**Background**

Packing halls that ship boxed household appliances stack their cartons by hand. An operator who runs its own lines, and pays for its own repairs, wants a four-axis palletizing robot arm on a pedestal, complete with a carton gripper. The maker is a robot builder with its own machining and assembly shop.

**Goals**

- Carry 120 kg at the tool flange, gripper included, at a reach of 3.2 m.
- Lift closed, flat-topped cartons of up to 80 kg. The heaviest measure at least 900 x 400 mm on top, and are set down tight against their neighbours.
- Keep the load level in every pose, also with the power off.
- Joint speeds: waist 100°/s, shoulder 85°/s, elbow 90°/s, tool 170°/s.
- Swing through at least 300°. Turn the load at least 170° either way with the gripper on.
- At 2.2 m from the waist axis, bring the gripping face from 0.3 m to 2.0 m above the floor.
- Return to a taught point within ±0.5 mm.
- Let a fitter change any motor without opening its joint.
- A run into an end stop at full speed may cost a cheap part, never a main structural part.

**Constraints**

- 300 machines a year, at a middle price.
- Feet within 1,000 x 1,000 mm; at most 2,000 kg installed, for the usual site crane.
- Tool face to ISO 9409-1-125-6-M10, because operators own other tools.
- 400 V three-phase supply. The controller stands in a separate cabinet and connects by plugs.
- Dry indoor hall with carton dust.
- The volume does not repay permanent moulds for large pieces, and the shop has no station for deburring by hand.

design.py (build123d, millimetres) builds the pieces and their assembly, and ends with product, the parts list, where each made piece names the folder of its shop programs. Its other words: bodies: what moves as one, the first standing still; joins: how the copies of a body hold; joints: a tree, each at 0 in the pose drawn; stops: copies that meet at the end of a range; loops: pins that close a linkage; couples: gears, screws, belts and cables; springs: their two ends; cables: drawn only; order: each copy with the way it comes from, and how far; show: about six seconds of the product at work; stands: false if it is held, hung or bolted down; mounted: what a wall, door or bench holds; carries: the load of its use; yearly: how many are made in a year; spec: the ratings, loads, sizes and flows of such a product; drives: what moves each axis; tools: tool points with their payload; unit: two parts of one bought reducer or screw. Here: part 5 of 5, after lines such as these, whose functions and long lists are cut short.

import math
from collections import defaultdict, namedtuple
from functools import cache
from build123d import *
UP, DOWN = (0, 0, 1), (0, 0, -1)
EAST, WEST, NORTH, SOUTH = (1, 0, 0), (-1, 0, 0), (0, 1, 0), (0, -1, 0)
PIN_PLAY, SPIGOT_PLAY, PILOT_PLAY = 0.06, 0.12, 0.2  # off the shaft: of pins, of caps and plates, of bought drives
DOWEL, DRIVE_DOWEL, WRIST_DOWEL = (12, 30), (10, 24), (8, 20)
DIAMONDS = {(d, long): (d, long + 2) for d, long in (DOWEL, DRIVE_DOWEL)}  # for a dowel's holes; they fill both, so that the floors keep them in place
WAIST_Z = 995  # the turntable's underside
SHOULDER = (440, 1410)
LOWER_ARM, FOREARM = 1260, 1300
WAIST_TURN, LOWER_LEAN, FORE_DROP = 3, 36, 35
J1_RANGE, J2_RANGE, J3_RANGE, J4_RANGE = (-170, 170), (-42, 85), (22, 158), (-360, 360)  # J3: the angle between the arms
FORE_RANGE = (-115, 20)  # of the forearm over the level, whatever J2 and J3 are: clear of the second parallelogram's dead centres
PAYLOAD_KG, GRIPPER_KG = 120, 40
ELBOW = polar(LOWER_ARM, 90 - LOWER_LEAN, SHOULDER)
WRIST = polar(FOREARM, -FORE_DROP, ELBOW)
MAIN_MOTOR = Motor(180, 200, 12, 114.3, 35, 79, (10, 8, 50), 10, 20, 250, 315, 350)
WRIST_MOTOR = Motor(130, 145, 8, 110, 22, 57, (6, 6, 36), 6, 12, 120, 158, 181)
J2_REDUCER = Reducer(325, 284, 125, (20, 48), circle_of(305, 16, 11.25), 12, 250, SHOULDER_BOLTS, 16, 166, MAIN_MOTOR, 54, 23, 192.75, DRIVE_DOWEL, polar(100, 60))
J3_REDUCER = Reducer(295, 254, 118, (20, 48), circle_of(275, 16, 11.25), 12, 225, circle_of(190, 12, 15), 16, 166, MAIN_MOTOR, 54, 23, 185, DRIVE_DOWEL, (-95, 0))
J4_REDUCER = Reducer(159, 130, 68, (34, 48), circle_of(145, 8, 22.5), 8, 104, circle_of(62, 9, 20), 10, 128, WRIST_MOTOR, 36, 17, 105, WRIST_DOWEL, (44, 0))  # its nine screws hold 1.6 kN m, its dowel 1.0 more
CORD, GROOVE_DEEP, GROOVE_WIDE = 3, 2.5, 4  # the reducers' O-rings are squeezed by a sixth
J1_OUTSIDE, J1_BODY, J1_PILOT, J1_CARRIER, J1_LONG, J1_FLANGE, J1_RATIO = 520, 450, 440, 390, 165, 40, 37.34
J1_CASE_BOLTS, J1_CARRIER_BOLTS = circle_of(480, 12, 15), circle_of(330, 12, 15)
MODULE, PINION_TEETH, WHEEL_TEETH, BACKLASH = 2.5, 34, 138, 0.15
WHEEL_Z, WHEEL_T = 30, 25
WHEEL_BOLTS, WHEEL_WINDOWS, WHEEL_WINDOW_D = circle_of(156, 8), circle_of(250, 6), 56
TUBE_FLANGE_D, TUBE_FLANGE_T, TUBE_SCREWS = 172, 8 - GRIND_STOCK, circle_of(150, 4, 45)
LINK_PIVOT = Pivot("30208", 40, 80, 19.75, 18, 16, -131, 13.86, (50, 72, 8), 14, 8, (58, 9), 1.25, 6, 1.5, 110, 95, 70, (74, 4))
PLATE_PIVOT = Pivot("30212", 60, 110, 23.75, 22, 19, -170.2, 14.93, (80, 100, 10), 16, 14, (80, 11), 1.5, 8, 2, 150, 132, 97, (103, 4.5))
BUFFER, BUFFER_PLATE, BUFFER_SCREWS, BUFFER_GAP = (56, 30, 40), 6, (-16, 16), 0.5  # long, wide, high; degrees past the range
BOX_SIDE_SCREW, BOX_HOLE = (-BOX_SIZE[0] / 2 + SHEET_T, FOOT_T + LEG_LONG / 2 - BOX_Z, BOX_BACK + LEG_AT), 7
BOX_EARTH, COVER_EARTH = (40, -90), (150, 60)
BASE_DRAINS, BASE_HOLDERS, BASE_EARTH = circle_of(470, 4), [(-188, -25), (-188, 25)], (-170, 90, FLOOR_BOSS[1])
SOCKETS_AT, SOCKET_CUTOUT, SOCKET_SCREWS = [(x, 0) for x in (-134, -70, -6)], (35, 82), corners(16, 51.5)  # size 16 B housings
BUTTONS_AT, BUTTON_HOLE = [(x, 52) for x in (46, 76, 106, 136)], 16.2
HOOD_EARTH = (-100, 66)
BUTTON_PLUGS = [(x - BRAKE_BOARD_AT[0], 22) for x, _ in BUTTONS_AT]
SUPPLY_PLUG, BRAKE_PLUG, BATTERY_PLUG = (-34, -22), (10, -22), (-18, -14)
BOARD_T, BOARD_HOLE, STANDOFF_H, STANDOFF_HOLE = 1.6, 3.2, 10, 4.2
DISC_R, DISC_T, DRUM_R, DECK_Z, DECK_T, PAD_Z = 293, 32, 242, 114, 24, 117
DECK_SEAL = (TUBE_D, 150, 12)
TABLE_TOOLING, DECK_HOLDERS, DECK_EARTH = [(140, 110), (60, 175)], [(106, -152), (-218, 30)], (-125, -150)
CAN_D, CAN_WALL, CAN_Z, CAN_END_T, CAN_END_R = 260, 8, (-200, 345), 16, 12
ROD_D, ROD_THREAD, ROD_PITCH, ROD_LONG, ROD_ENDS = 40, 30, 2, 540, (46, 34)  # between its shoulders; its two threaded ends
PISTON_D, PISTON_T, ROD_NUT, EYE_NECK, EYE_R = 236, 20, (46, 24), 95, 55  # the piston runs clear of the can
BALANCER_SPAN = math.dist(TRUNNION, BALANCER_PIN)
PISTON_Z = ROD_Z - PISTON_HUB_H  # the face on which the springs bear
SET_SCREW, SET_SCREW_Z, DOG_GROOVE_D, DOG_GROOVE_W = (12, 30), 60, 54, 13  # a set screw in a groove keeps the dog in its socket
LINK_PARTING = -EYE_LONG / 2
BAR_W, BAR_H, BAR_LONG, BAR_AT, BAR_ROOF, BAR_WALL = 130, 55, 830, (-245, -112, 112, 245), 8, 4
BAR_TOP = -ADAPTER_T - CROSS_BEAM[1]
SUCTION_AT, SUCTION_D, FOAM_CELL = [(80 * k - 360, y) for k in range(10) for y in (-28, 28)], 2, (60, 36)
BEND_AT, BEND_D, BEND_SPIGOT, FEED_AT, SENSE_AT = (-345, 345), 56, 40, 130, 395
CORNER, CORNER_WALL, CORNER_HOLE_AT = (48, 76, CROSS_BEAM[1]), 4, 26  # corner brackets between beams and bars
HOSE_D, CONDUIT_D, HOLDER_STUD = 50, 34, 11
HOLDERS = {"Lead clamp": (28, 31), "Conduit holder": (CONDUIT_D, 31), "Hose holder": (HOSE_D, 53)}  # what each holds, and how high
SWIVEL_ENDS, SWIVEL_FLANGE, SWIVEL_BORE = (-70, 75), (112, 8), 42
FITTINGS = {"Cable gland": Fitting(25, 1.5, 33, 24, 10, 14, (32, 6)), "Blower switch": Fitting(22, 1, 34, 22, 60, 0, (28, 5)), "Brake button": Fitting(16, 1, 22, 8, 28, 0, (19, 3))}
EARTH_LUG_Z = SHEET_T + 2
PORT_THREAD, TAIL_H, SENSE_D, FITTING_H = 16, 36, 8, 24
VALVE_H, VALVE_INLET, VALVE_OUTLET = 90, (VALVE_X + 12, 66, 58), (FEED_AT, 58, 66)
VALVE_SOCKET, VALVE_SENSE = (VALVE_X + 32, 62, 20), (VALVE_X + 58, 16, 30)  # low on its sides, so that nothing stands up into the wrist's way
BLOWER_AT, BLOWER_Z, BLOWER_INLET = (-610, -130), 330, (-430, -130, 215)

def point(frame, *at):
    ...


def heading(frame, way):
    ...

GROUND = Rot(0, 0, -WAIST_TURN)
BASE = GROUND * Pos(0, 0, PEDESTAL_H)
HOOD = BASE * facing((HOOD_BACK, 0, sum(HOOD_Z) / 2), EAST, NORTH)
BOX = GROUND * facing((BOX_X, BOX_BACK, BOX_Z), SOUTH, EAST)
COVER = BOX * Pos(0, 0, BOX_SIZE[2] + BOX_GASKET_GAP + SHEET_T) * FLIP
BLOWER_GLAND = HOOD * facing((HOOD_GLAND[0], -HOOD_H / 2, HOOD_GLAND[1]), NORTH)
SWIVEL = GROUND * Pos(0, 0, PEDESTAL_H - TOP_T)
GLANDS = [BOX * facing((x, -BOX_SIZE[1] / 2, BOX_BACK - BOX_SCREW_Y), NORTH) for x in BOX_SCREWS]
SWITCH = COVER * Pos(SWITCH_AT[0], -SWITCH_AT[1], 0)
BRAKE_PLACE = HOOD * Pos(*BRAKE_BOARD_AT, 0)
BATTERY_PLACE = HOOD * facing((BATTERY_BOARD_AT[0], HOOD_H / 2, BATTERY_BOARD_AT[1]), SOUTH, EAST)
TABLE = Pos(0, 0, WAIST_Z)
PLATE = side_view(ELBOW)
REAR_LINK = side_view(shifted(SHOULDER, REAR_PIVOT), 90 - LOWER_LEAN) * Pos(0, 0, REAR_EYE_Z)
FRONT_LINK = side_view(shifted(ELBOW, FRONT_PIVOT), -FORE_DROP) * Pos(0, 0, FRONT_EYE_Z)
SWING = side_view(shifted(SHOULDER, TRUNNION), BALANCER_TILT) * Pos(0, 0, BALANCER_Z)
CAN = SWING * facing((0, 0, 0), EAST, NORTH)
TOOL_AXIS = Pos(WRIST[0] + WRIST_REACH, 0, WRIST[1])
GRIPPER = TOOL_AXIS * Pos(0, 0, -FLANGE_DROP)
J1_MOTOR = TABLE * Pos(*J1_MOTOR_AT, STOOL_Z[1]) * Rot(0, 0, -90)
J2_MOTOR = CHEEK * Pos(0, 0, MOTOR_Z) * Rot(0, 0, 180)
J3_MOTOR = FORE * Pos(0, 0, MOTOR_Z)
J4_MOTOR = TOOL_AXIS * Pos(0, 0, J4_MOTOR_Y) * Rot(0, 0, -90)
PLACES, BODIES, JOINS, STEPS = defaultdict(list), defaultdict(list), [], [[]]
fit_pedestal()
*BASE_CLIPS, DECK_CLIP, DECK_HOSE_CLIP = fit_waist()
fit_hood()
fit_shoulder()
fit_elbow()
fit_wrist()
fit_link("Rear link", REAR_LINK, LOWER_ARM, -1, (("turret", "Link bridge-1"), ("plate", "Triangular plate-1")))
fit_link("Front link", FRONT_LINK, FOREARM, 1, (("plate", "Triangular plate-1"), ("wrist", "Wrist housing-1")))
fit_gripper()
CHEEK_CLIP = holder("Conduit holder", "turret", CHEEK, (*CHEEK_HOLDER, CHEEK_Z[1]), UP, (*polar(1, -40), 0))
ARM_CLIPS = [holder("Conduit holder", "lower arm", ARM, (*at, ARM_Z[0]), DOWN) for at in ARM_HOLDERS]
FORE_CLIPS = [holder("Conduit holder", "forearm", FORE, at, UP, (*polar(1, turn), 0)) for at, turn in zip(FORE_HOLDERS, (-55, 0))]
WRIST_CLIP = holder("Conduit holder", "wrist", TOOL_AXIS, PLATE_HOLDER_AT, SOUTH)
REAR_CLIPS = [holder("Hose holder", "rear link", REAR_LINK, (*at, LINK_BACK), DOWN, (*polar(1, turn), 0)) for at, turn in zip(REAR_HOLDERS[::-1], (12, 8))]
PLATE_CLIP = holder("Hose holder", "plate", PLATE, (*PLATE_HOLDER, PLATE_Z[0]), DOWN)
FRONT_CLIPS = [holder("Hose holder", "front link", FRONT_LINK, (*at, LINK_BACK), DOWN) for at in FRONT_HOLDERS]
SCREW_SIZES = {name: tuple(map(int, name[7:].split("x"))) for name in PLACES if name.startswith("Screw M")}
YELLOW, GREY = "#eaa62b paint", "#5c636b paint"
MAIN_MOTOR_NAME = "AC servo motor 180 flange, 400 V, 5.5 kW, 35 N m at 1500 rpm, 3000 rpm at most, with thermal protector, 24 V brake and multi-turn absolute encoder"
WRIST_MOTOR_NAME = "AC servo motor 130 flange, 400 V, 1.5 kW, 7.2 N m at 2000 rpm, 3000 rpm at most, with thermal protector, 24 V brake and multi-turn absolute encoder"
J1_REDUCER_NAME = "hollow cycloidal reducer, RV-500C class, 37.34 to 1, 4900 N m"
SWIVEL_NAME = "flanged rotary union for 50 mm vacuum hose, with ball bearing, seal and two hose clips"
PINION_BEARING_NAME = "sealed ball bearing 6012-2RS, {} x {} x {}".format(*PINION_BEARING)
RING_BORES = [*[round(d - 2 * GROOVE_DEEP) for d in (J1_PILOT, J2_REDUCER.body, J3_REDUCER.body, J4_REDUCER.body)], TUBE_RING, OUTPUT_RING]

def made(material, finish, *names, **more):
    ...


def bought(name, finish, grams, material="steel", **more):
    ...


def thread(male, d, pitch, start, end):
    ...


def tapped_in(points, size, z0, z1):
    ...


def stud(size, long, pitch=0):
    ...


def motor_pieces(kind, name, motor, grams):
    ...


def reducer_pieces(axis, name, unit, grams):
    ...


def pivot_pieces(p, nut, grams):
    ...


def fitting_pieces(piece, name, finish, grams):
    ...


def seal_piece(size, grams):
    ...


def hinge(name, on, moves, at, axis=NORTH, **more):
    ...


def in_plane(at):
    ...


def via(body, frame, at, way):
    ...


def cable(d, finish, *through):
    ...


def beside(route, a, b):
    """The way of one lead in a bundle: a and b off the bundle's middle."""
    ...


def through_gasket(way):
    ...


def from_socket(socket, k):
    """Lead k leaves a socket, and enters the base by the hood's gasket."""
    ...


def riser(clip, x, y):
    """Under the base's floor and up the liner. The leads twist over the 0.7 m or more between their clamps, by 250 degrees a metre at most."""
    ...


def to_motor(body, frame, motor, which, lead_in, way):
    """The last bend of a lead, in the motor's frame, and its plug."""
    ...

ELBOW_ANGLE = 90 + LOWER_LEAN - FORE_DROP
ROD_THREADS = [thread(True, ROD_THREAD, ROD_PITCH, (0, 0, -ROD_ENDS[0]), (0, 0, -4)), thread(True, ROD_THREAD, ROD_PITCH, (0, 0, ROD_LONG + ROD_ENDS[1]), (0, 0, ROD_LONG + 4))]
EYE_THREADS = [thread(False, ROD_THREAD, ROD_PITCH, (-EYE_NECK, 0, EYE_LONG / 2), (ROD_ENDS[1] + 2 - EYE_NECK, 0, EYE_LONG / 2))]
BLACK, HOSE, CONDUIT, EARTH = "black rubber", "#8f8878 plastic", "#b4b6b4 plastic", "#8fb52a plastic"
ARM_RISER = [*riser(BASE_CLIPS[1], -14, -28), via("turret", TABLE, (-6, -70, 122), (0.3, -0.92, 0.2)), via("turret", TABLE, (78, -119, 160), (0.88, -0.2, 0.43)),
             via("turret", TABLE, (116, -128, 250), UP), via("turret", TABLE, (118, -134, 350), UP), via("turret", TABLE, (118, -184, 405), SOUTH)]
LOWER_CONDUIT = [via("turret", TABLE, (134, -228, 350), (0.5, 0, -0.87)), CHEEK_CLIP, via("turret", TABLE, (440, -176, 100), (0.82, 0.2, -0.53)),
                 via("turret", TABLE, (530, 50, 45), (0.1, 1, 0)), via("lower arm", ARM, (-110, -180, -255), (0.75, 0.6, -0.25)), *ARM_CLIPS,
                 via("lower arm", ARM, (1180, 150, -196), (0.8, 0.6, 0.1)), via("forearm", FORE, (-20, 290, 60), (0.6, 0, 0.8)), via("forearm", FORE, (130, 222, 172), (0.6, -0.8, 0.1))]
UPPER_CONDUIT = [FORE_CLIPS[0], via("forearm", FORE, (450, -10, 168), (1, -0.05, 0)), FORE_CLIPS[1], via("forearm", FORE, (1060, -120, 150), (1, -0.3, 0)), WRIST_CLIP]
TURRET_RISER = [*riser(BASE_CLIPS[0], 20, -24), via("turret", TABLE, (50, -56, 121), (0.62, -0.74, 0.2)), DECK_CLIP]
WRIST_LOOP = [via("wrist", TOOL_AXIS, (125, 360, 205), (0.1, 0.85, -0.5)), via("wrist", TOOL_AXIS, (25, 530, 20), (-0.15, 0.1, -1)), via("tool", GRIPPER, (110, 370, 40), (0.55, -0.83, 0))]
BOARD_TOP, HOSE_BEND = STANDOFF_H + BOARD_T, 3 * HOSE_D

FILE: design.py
def motor_leads():
    """Power with brake, then encoder, for each of the four motors; and the lead to the gripper."""
    arm, wrist = ARM_RISER + LOWER_CONDUIT, ARM_RISER + LOWER_CONDUIT + UPPER_CONDUIT
    up_the_stool = lambda y: via("turret", TABLE, (150, y, 260), UP)
    past_the_motor = lambda y: via("wrist", TOOL_AXIS, (70, y, 18), (1, 0.1, 0))
    return [cable(14, BLACK, *from_socket(0, 0), *beside(TURRET_RISER, -8, -4), up_the_stool(-290), *to_motor("turret", J1_MOTOR, MAIN_MOTOR, 0, (-6, 88, -34), (0.1, -0.6, 0.8))),
            cable(7, BLACK, *from_socket(1, 0), *beside(TURRET_RISER, -4, 9), up_the_stool(-268), *to_motor("turret", J1_MOTOR, MAIN_MOTOR, 1, (0, 90, -40), (0, -0.5, 0.85))),
            cable(14, BLACK, *from_socket(0, 1), *beside(TURRET_RISER, 8, -4), *to_motor("turret", J2_MOTOR, MAIN_MOTOR, 0, (70, 150, -24), (-0.8, -0.55, 0.3))),
            cable(7, BLACK, *from_socket(1, 1), *beside(TURRET_RISER, 5, 9), *to_motor("turret", J2_MOTOR, MAIN_MOTOR, 1, (60, 130, -70), (-0.6, -0.5, 0.6))),
            cable(14, BLACK, *from_socket(0, 2), *beside(arm[:-1], -8, 0), *to_motor("forearm", J3_MOTOR, MAIN_MOTOR, 0, (-8, 150, -70), (0.15, -0.65, 0.75))),
            cable(7, BLACK, *from_socket(1, 2), *beside(arm[:-1], 4, 10), *to_motor("forearm", J3_MOTOR, MAIN_MOTOR, 1, (10, 130, -100), (0, -0.4, 0.9))),
            cable(10, BLACK, *from_socket(0, 3), *beside(wrist, 5, -8), past_the_motor(-142), *to_motor("wrist", J4_MOTOR, WRIST_MOTOR, 0, (24, 100, -55), (-0.4, 0, 0.9))),
            cable(7, BLACK, *from_socket(1, 3), *beside(wrist, 11, 2), past_the_motor(-130), *to_motor("wrist", J4_MOTOR, WRIST_MOTOR, 1, (24, 86, -70), (-0.35, -0.1, 0.9))),
            cable(6, BLACK, *from_socket(2, 0), *beside(wrist, 3, 1), past_the_motor(-152), via("wrist", TOOL_AXIS, (185, 40, 80), (0, 1, 0.3)),
                  *[[body, [x + 20, y - 8, z + 20], way] for body, (x, y, z), way in WRIST_LOOP[:2]], via("tool", GRIPPER, (135, 386, 38), (0.55, -0.83, 0)),
                  via("tool", GRIPPER, (208, 170, 26), (0.05, -1, -0.1)), via("tool", GRIPPER, VALVE_SOCKET, SOUTH))]


def vacuum_hoses():
    inlet = (BLOWER_AT[0] + BLOWER_INLET[0], BLOWER_AT[1] + BLOWER_INLET[1], BLOWER_INLET[2])
    feed = cable(HOSE_D, HOSE, via("base", GROUND, inlet, UP), via("base", GROUND, (-950, -245, 395), (0.75, 0.15, 0.65)), via("base", GROUND, (-620, -160, 565), (0.94, 0.34, 0.05)),
                 via("base", GROUND, (-344, -50, 505), (0.91, 0.3, -0.3)), via("base", SWIVEL, (-HOSE_BEND, 0, SWIVEL_ENDS[0] - HOSE_BEND), EAST), via("base", SWIVEL, (0, 0, SWIVEL_ENDS[0]), UP))
    rise = DECK_Z + HOLDERS["Hose holder"][1] - HOSE_BEND  # where it starts to bend out of the liner
    main = cable(HOSE_D, HOSE, via("turret", SWIVEL, (0, 0, SWIVEL_ENDS[1]), UP), via("turret", TABLE, (12, 20, -120), UP), via("turret", TABLE, (12, 20, rise), UP),
                 via("turret", TABLE, (12 - HOSE_BEND, 24, rise + HOSE_BEND), WEST), DECK_HOSE_CLIP,
                 via("turret", TABLE, (-430, 64, 145), (-1, 0.2, 0.1)), via("turret", TABLE, (-595, 140, 345), (0, 0.3, 1)), via("turret", TABLE, (-420, 190, 590), (0.85, 0.05, 0.52)), *REAR_CLIPS,
                 via("rear link", REAR_LINK, (1130, 210, -210), (1, -0.3, -0.25)), PLATE_CLIP, via("plate", PLATE, (390, 360, -340), (1, -0.3, 0)), *FRONT_CLIPS,
                 *WRIST_LOOP, via("tool", GRIPPER, VALVE_INLET, SOUTH))
    x, y, z = VALVE_OUTLET
    sense = [cable(SENSE_D, BLACK, via("tool", GRIPPER, (SENSE_AT, side * BAR_AT[3], BAR_TOP + FITTING_H), UP), via("tool", GRIPPER, (SENSE_AT + 15, side * 190, 28), (0, -side, 0)),
                   via("tool", GRIPPER, (BEND_AT[1], side * 40, 28), (-1, -0.3 * side, 0)), via("tool", GRIPPER, (VALVE_SENSE[0], side * VALVE_SENSE[1], VALVE_SENSE[2]), WEST))
             for side in (1, -1)]  # from the far end of each pair of bars to the vacuum switch
    return [feed, main, *sense, *[cable(25, HOSE, via("tool", GRIPPER, (x, side * y, z), (0, side, 0)), via("tool", GRIPPER, (x, side * (BAR_AT[3] - 85), z), (0, side, 0)),
                          via("tool", GRIPPER, (x, side * BAR_AT[3], BAR_TOP + TAIL_H), DOWN)) for side in (1, -1)]]


def base_leads():
    """From the third socket by the pedestal's switch to the blower; the earth wires; the leads of the two boards."""
    gland = lambda k, way: [via("base", GLANDS[k], (0, 0, z), way) for z in ((-30, 10) if way == UP else (10, -30))]
    switch = lambda x, way: via("base", SWITCH, (x, 0, FITTINGS["Blower switch"].deep), way)
    board = lambda place, at, way: via("base", place, (*at, BOARD_TOP + 6), way)
    pin = lambda socket, y, way=UP: via("base", HOOD, (SOCKETS_AT[socket][0] + 8, y, 18), way)
    lug = lambda frame, at, way: via("base", frame, (*at, EARTH_LUG_Z), way)
    return [cable(4, EARTH, pin(0, 36), via("base", HOOD, (-116, 56, 34), (0.5, 0.8, -0.3)), lug(HOOD, HOOD_EARTH, (0.6, 0.2, -0.8))),
            cable(4, EARTH, lug(HOOD, HOOD_EARTH, (0.6, -0.3, 0.75)), through_gasket(-1), via("base", BASE, (BASE_EARTH[0] - 5, BASE_EARTH[1], BASE_EARTH[2] - 3), (1, 0, 0.2))),
            cable(4, EARTH, via("base", BASE, (BASE_EARTH[0], BASE_EARTH[1] - 5, BASE_EARTH[2] - 3), (0, -1, -0.3)), *riser(BASE_CLIPS[1], -40, -8)[1:],
                  via("turret", TABLE, (-62, -44, 112), (-0.6, -0.8, 0.15)), via("turret", TABLE, (DECK_EARTH[0], DECK_EARTH[1] + 5, DECK_Z + 1), (-0.3, -1, -0.3))),
            cable(4, EARTH, switch(0, UP), via("base", BOX, (80, -60, 24), (-0.7, -0.6, -0.35)), lug(BOX, BOX_EARTH, (-0.7, -0.4, -0.6))),
            cable(4, EARTH, lug(BOX, BOX_EARTH, (-0.9, 0, 0.4)), via("base", BOX, (BOX_SIDE_SCREW[0] + 6, *BOX_SIDE_SCREW[1:]), (-0.85, 0, 0.5))),
            cable(4, EARTH, lug(BOX, BOX_EARTH, (0, 0.8, 0.6)), via("base", BOX, (20, 70, 80), (0.5, 0, 0.85)), lug(COVER, COVER_EARTH, (0.6, 0.6, -0.5))),
            cable(12, BLACK, pin(2, 0), via("base", HOOD, (6, -26, 56), (0.2, -0.95, 0)), *[via("base", BLOWER_GLAND, (0, 0, z), DOWN) for z in (10, -30)],
                  via("base", GROUND, (-428, 15, 560), (0.1, -0.1, -1)), via("base", GROUND, (-330, -120, 330), (0.5, -0.3, -0.8)),
                  via("base", GROUND, (-40, -300, 160), (0.95, -0.3, 0)), *gland(1, UP), via("base", BOX, (128, -60, 30), (0, 1, 0)), switch(-5, DOWN)),
            cable(12, BLACK, switch(5, UP), via("base", BOX, (90, -12, 30), WEST), *gland(0, DOWN), via("base", GROUND, (-250, -240, 150), (-0.7, 0.7, 0)),
                  via("base", GROUND, (-420, 60, 330), (-0.5, 0.2, 0.85)), via("base", GROUND, (-640, 60, 520), (-0.9, -0.3, 0)), via("base", GROUND, (BLOWER_AT[0] - 145, BLOWER_AT[1] + 55, BLOWER_Z + 135), SOUTH)),
            *[cable(3, BLACK, via("base", HOOD, (*at, FITTINGS["Brake button"].deep), UP), via("base", HOOD, (at[0], 30, 46), SOUTH), board(BRAKE_PLACE, plug_at, DOWN)) for at, plug_at in zip(BUTTONS_AT, BUTTON_PLUGS)],
            cable(6, BLACK, pin(2, 20), via("base", HOOD, (24, -10, 52), (0.7, -0.7, 0)), board(BRAKE_PLACE, SUPPLY_PLUG, DOWN)),
            cable(6, BLACK, pin(0, 32), via("base", HOOD, (-10, 0, 84), (0.9, -0.4, 0)), board(BRAKE_PLACE, BRAKE_PLUG, DOWN)),
            cable(4, BLACK, pin(1, 32), via("base", HOOD, (0, 24, 84), (0.85, 0, 0.5)), board(BATTERY_PLACE, BATTERY_PLUG, DOWN))]


product = {
    "name": "Four-axis palletizing robot on a pedestal, with vacuum gripper",
    "yearly": 300,
    "pieces": {
        **made("mild steel S235", GREY, "Pedestal top", "Pedestal leg", "Pedestal beam", "Pedestal rail", "Foot plate", "Gusset"),
        **made("steel DC01", "#c9cbc8 paint", "Junction box", "Box cover"),
        **made("steel DC01", "#5d6c70 paint", "Connector hood"),
        **made("cast iron", "#6d767c paint", "Base"),
        **made("FR4", "green", "Brake board", "Battery board"),
        **made("ductile iron", YELLOW, "Turntable", "Shoulder cheek", "Far bracket", "Link bridge", "Lower arm", "Triangular plate", "Rear link", "Front link"),
        **made("aluminium A356", YELLOW, "Forearm", "Wrist housing"),  # treated to T6
        **made("steel C45", "zinc steel", "Cable tube"),
        **made("mild steel S235", "zinc steel", "Tube flange"),
        **made("PA6", "black plastic", "Tube liner"),
        **made("alloy steel 42CrMo4", "steel", "Waist wheel", "Waist pinion", "Plate shaft"),
        **made("alloy steel 42CrMo4", YELLOW, "Link pin", "Wrist pin", "Forearm dog"),
        "Balancer pin": {"folder": "link_pin", "material": "alloy steel 42CrMo4", "finish": GREY},
        **made("alloy steel 42CrMo4", GREY, "Trunnion pin"),
        **made("steel C45", "steel", "Link sleeve", "Wrist sleeve", "Plate sleeve", "Balancer piston"),
        **made("steel C45", YELLOW, "Link cap", "Plate cap", "Rod guide"),
        **made("structural steel S355", YELLOW, "Stop dog"),
        **made("mild steel S235", YELLOW, "Can tube", "Can end", "Can flange", "Can cover", "Can boss"),
        **made("mild steel S235", "steel", "Spring ring", "Core ring"),
        **made("alloy steel 42CrMo4", "chrome", "Balancer rod", threads=ROD_THREADS),
        **made("ductile iron", YELLOW, "Rod eye", threads=EYE_THREADS),
        **made("spring steel", "blackened steel", "Outer spring", "Inner spring", "Core spring"),
        **made("aluminium 6061-T6", "black paint", "Motor plate"),
        **made("aluminium 6061-T6", YELLOW, "Reducer skirt"),
        **made("steel C45", "blackened steel", "Tool flange"),
        **made("aluminium 6061-T6", "aluminium", "Adapter plate"),
        **made("aluminium 6063-T6", "aluminium", "Cross beam", "Vacuum bar"),
        **made("aluminium 6061-T6", "#4c93b5 paint", "End cap"),
        **made("foam", "black", "Foam pad", "Box gasket", "Hood gasket"),
        **made("rubber", "black rubber", "End gasket"),
        **motor_pieces("Main", MAIN_MOTOR_NAME, MAIN_MOTOR, (18500, 7000, 4000, 480, 20)),
        **motor_pieces("Wrist", WRIST_MOTOR_NAME, WRIST_MOTOR, (5200, 2000, 1800, 290, 10)),
        "J1 reducer case": bought(J1_REDUCER_NAME, "blackened steel", 56000),
        "J1 reducer carrier": bought(J1_REDUCER_NAME, "ground steel", 91000, threads=tapped_in(J1_CARRIER_BOLTS, 16, -J1_LONG, 28 - J1_LONG) + tapped_in(TUBE_SCREWS, 6, -J1_LONG, 14 - J1_LONG)),
        "J1 centre gear": bought(J1_REDUCER_NAME, "ground steel", 7000, threads=tapped_in(WHEEL_BOLTS, 8, WHEEL_Z, WHEEL_Z - 20)),
        **reducer_pieces("J2", "cycloidal reducer, RV-500N class, 192.75 to 1, 4900 N m", J2_REDUCER, (18000, 39000, 1000)),
        **reducer_pieces("J3", "cycloidal reducer, RV-380N class, 185 to 1, 3724 N m", J3_REDUCER, (13000, 28500, 1000)),
        **reducer_pieces("J4", "cycloidal reducer, RV-42N class, 105 to 1, 412 N m", J4_REDUCER, (2400, 3900, 350)),
        **{f"O-ring {bore}": {"bought": f"ORING {bore}x{CORD}"} for bore in RING_BORES},
        "Pinion bearing inner": bought(PINION_BEARING_NAME, "ground steel", 240, "bearing steel 100Cr6"),
        "Pinion bearing outer": bought(PINION_BEARING_NAME, "ground steel", 180, "bearing steel 100Cr6"),
        **pivot_pieces(LINK_PIVOT, 8, (139, 281, 12, 85)),
        **pivot_pieces(PLATE_PIVOT, 12, (290, 590, 25, 165)),
        **seal_piece(LINK_PIVOT.seal, 37), **seal_piece(PLATE_PIVOT.seal, 60), **seal_piece(DECK_SEAL, 140),
        "Trunnion bush": bought("flanged composite bush 40 x 44 x 20, flange 56", "bronze", 55, "bronze"),
        "Rod bush": bought("wrapped bronze bush 40 x 44 x 40, with grease pockets", "bronze", 88, "bronze"),
        "Rod wiper": bought("rod wiper 40 x 50 x 5, nbr in a steel case", "black rubber", 9, "rubber"),
        "Rod nut": bought("hexagon nut DIN 934 M30 x 2, class 10", "zinc steel", 220, threads=[thread(False, ROD_THREAD, ROD_PITCH, (0, 0, 0), (0, 0, ROD_NUT[1]))]),
        "Stop buffer": bought("polyurethane stop buffer {} x {} x {}, 92 Shore A, bonded to a steel plate".format(*BUFFER), "black rubber", 135, "TPU"),
        "Grease nipple": bought("cone-head lubricating nipple M10 x 1, long neck", "zinc steel", 7, threads=stud(10, 5.5, 1)),
        "Vent plug": bought("taper screw plug DIN 906 M10 x 1", "zinc steel", 4, threads=stud(10, 8, 1)),
        "Screw plug": bought("taper screw plug DIN 906 M20 x 1.5", "zinc steel", 20, threads=stud(20, 10, 1.5)),
        "Swivel body": bought(SWIVEL_NAME, "aluminium", 620, "aluminium"),
        "Swivel rotor": bought(SWIVEL_NAME, "aluminium", 330, "aluminium"),
        "Lead clamp": bought("clamp for a cable bundle, with slotted rubber insert, M10 stud", "black plastic", 55, "PA6", threads=stud(10, HOLDER_STUD)),
        "Conduit holder": bought("conduit holder 34, M10 stud", "black plastic", 50, "PA6", threads=stud(10, HOLDER_STUD)),
        "Hose holder": bought("hose holder 50, M10 stud", "black plastic", 65, "PA6", threads=stud(10, HOLDER_STUD)),
        "Base socket": bought("heavy-duty connector 16 B, modular inserts to 690 V, 40 A continuous, with earth contact, keyed, with two end levers, housing with plug", "#4a4d50 paint", 520, "aluminium"),
        **fitting_pieces("Brake button", "push button 16 mm, momentary, 24 V 3 A, with guard collar and nut", "black plastic", 12),
        **fitting_pieces("Blower switch", "load switch 400 V 16 A, single-hole mounting, with nut", "black plastic", 90),
        **fitting_pieces("Cable gland", "cable gland M25 x 1.5 with lock nut", "grey plastic", 19),
        "Standoff": {"bought": f"STANDOFF M3x{STANDOFF_H}"},
        "Clinch nut": {"bought": "CLINCH M4"},
        "Set screw": {"bought": "ISO4026 M{}x{}".format(*SET_SCREW), "finish": "blackened steel"},
        "Earth stud": bought("self-clinching earth stud M6 x 16, with toothed washer, ring lug and nut", "zinc steel", 9),

        "Floor anchor": bought("chemical anchor M20 with nut and washer", "zinc steel", 210),
        "Blower": bought("side-channel blower 400 V 4 kW, 300 mbar, on its skid with filter, relief valve and silencers", "#6a6a66 paint", 62000, "aluminium"),
        "Vacuum valve": bought("vacuum manifold with 24 V release valve, filter and vacuum switch", "#d0434f paint", 1300, "aluminium"),
        "Hose bend": bought("moulded return bend, 40 mm spigots", "#8d8a7e plastic", 350, "PVC"),
        "Corner bracket": bought("die-cast corner bracket {} x {} x {}".format(*CORNER), "aluminium", 65, "aluminium"),
        "Tube fitting": bought("push-in fitting M10 x 1 for 8 mm tube", "black plastic", 14, "brass", threads=stud(10, 6, 1)),
        "Hose tail": bought("hose tail M30 x 1.5 for 25 mm hose", "aluminium", 50, "aluminium", threads=stud(30, PORT_THREAD, 1.5)),
        "Port plug": bought("screw plug DIN 908 M30 x 1.5", "aluminium", 35, "aluminium", threads=stud(30, PORT_THREAD, 1.5)),
        **{f"Dowel {d}x{long}": {"bought": f"ISO2338 {d}x{long}"} for d, long in (DOWEL, DRIVE_DOWEL, WRIST_DOWEL)},
        **{f"Diamond pin {d}x{long}": bought(f"diamond locating pin {d} x {long}, hardened and ground, shank p6, head {d - PIN_PLAY:g}", "ground steel", grams)
           for (d, long), grams in zip(DIAMONDS.values(), (23, 13))},
        **{name: {"bought": f"ISO4762 {name[6:]}", "finish": "blackened steel"} for name in SCREW_SIZES},
    },
    "bodies": dict(BODIES),
    "joins": JOINS,
    # The wrist pivot turns by -(J2 + J3), so its range bounds that sum. The controller keeps to it, and the forearm's dog backs up its upper end.
    "joints": [
        hinge("J1", "base", "turret", (0, 0, WAIST_Z), UP, range=[a - WAIST_TURN for a in J1_RANGE]),
        hinge("J2", "turret", "lower arm", in_plane(SHOULDER), range=[a - LOWER_LEAN for a in J2_RANGE], after={"J3": 28}),
        hinge("J3", "lower arm", "forearm", in_plane(ELBOW), range=[ELBOW_ANGLE - a for a in J3_RANGE[::-1]], after={"J2": 13}),
        hinge("wrist pivot", "forearm", "wrist", in_plane(WRIST), range=[a + FORE_DROP for a in FORE_RANGE]),
        hinge("J4", "wrist", "tool", TOOL_AXIS.position, UP, range=list(J4_RANGE)),
        hinge("plate pivot", "lower arm", "plate", in_plane(ELBOW)),
        hinge("rear link pivot", "turret", "rear link", REAR_LINK.position),
        hinge("front link pivot", "plate", "front link", FRONT_LINK.position),
        hinge("trunnion", "turret", "balancer can", CAN.position),
        {"name": "balancer stroke", "type": "slide", "on": "balancer can", "moves": "balancer rod", "at": point(CAN, 0, 0, CAN_Z[1]), "axis": heading(CAN, UP), "range": [-60, 181]},
        hinge("hose swivel", "base", "hose swivel", SWIVEL.position, UP),
        hinge("J1 wheel", "turret", "J1 wheel", (0, 0, WAIST_Z), UP),
        hinge("J1 rotor", "turret", "J1 rotor", J1_MOTOR.position, UP),
        hinge("J2 rotor", "turret", "J2 rotor", J2_MOTOR.position),
        hinge("J3 rotor", "forearm", "J3 rotor", J3_MOTOR.position),
        hinge("J4 rotor", "wrist", "J4 rotor", J4_MOTOR.position, UP),
    ],
    "stops": [{"joint": "wrist pivot", "at": FORE_RANGE[1] + FORE_DROP + BUFFER_GAP, "between": ["Forearm dog-1", "Stop buffer-5"]}],
    "loops": [
        {"between": ["rear link", "plate"], "at": point(REAR_LINK, LOWER_ARM, 0, LINK_PARTING), "axis": list(NORTH)},
        {"between": ["front link", "wrist"], "at": point(FRONT_LINK, FOREARM, 0, LINK_PARTING), "axis": list(NORTH)},
        {"between": ["balancer rod", "lower arm"], "at": point(SWING, BALANCER_SPAN, 0, 0), "axis": list(NORTH)},
    ],
    "couples": [
        {"follows": "J1 wheel", "drive": "J1", "ratio": -J1_RATIO, "between": ["J1 centre gear-1", "J1 reducer carrier-1"], "unit": True},
        {"follows": "J1 rotor", "drive": "J1 wheel", "ratio": -WHEEL_TEETH / PINION_TEETH, "between": ["Waist pinion-1", "Waist wheel-1"]},
        {"follows": "J2 rotor", "drive": "J2", "ratio": J2_REDUCER.ratio, "between": ["J2 input gear-1", "J2 reducer carrier-1"], "unit": True},
        {"follows": "J3 rotor", "drive": "J3", "ratio": -J3_REDUCER.ratio, "between": ["J3 input gear-1", "J3 reducer carrier-1"], "unit": True},
        {"follows": "J4 rotor", "drive": "J4", "ratio": J4_REDUCER.ratio, "between": ["J4 input gear-1", "J4 reducer carrier-1"], "unit": True},
    ],
    # Each rating is the lower of the reducer's and of what the motor gives through it at 80%.
    # The controller's thermal model keeps J2 within its rating, as an rms.
    "drives": [
        {"joint": "J1", "by": ["Main motor stator-1", "Main motor rotor-1"], "rated": 4200, "peak": 10500, "speed": 100, "brake": True},
        {"joint": "J2", "by": ["Main motor stator-2", "Main motor rotor-2"], "rated": 4900, "peak": 12250, "speed": 85, "brake": True},
        {"joint": "J3", "by": ["Main motor stator-3", "Main motor rotor-3"], "rated": 3700, "peak": 9300, "speed": 90, "brake": True},
        {"joint": "J4", "by": ["Wrist motor stator-1", "Wrist motor rotor-1"], "rated": 410, "peak": 1030, "speed": 170, "brake": True},
    ],
    "tools": [{"on": "Tool flange-1", "at": list(GRIPPER.position), "payload_kg": PAYLOAD_KG}],
    "springs": [{"copy": f"{which} spring-1", "from": ["balancer rod", point(CAN, 0, 0, PISTON_Z)], "to": ["balancer can", point(CAN, 0, 0, CAN_Z[1])]} for which in ("Outer", "Inner", "Core")],
    # Electrics. The controller stands in a cabinet of its own; its three cables end in the base's sockets. Its stop circuit cuts the drives and drops the brakes.
    #   400 V three-phase, from four servo drives (17 A rated and 45 A for seconds for J1 to J3; 5 A and 15 A for J4): socket 1, one lead to each motor (4 x 4 mm2; 4 x 1.5 mm2 for J4).
    #   24 V, 5 A, from the controller's supply: socket 3 to the brake board, then one pair in each motor lead to its brake (1 A; 0.6 A for J4), switched by its drive or by its button.
    #   5 V, 0.2 A, from each drive: socket 2, one shielded lead to each encoder; the battery board keeps their counts at 3.6 V.
    #   24 V, 0.5 A, from the controller's output and input: socket 3, one lead to the gripper's release valve and vacuum switch.
    #   400 V three-phase, 9 A, from the controller's motor starter: socket 3, the hood's gland, the load switch in the pedestal's box, the blower.
    #   The leads in the waist are torsion cable, good for 360 degrees a metre each way.
    #   Earth: in each motor lead; from socket 1 to the hood's stud, the base and the turntable; from the switch's earth terminal to the box's stud, its cover and the pedestal.
    "cables": [cable(CONDUIT_D, CONDUIT, *LOWER_CONDUIT, *UPPER_CONDUIT), *motor_leads(), *vacuum_hoses(), *base_leads()],
    "order": STEPS[0],
    "show": [
        {"move": {"J2": 11, "J3": -2}, "seconds": 0.8},
        {"move": {"J2": -8, "J3": 4}, "seconds": 0.8},
        {"move": {"J1": -100, "J4": 190}, "seconds": 1.5},
        {"move": {"J2": 32, "J3": 14}, "seconds": 1},
        {"move": {"J2": -36, "J3": 38}, "seconds": 1},
        {"move": {"J1": 80, "J2": 10, "J3": -35, "J4": -190}, "seconds": 2.3},
        {"move": {"J1": 0, "J2": 0, "J3": 0, "J4": 0}, "seconds": 1.2},
    ],
    "carries": [{"on": [f"Vacuum bar-{k}" for k in range(1, 5)], "newtons": round(9.81 * (PAYLOAD_KG - GRIPPER_KG))}],
    "stands": False,
    "mounted": [*[f"Foot plate-{k}" for k in range(1, 5)], *[f"Floor anchor-{k}" for k in range(1, 9)]],
    # The mass is an estimate: 1150 kg of robot, 300 of pedestal, and 100 of gripper and blower.
    "spec": {"grams": 1550000, "volts": 400, "mates": [["Tool flange-1", "PCD 125"]],
             "flows": [{"of": "air", "bar": 0.3, "bore": SUCTION_D, "in": point(GRIPPER, SUCTION_AT[0][0], side * (BAR_AT[2] + SUCTION_AT[0][1]), BAR_TOP - BAR_H + 2),
                        "out": point(GRIPPER, FEED_AT, side * BAR_AT[3], BAR_TOP + 18)} for side in (1, -1)]},
}
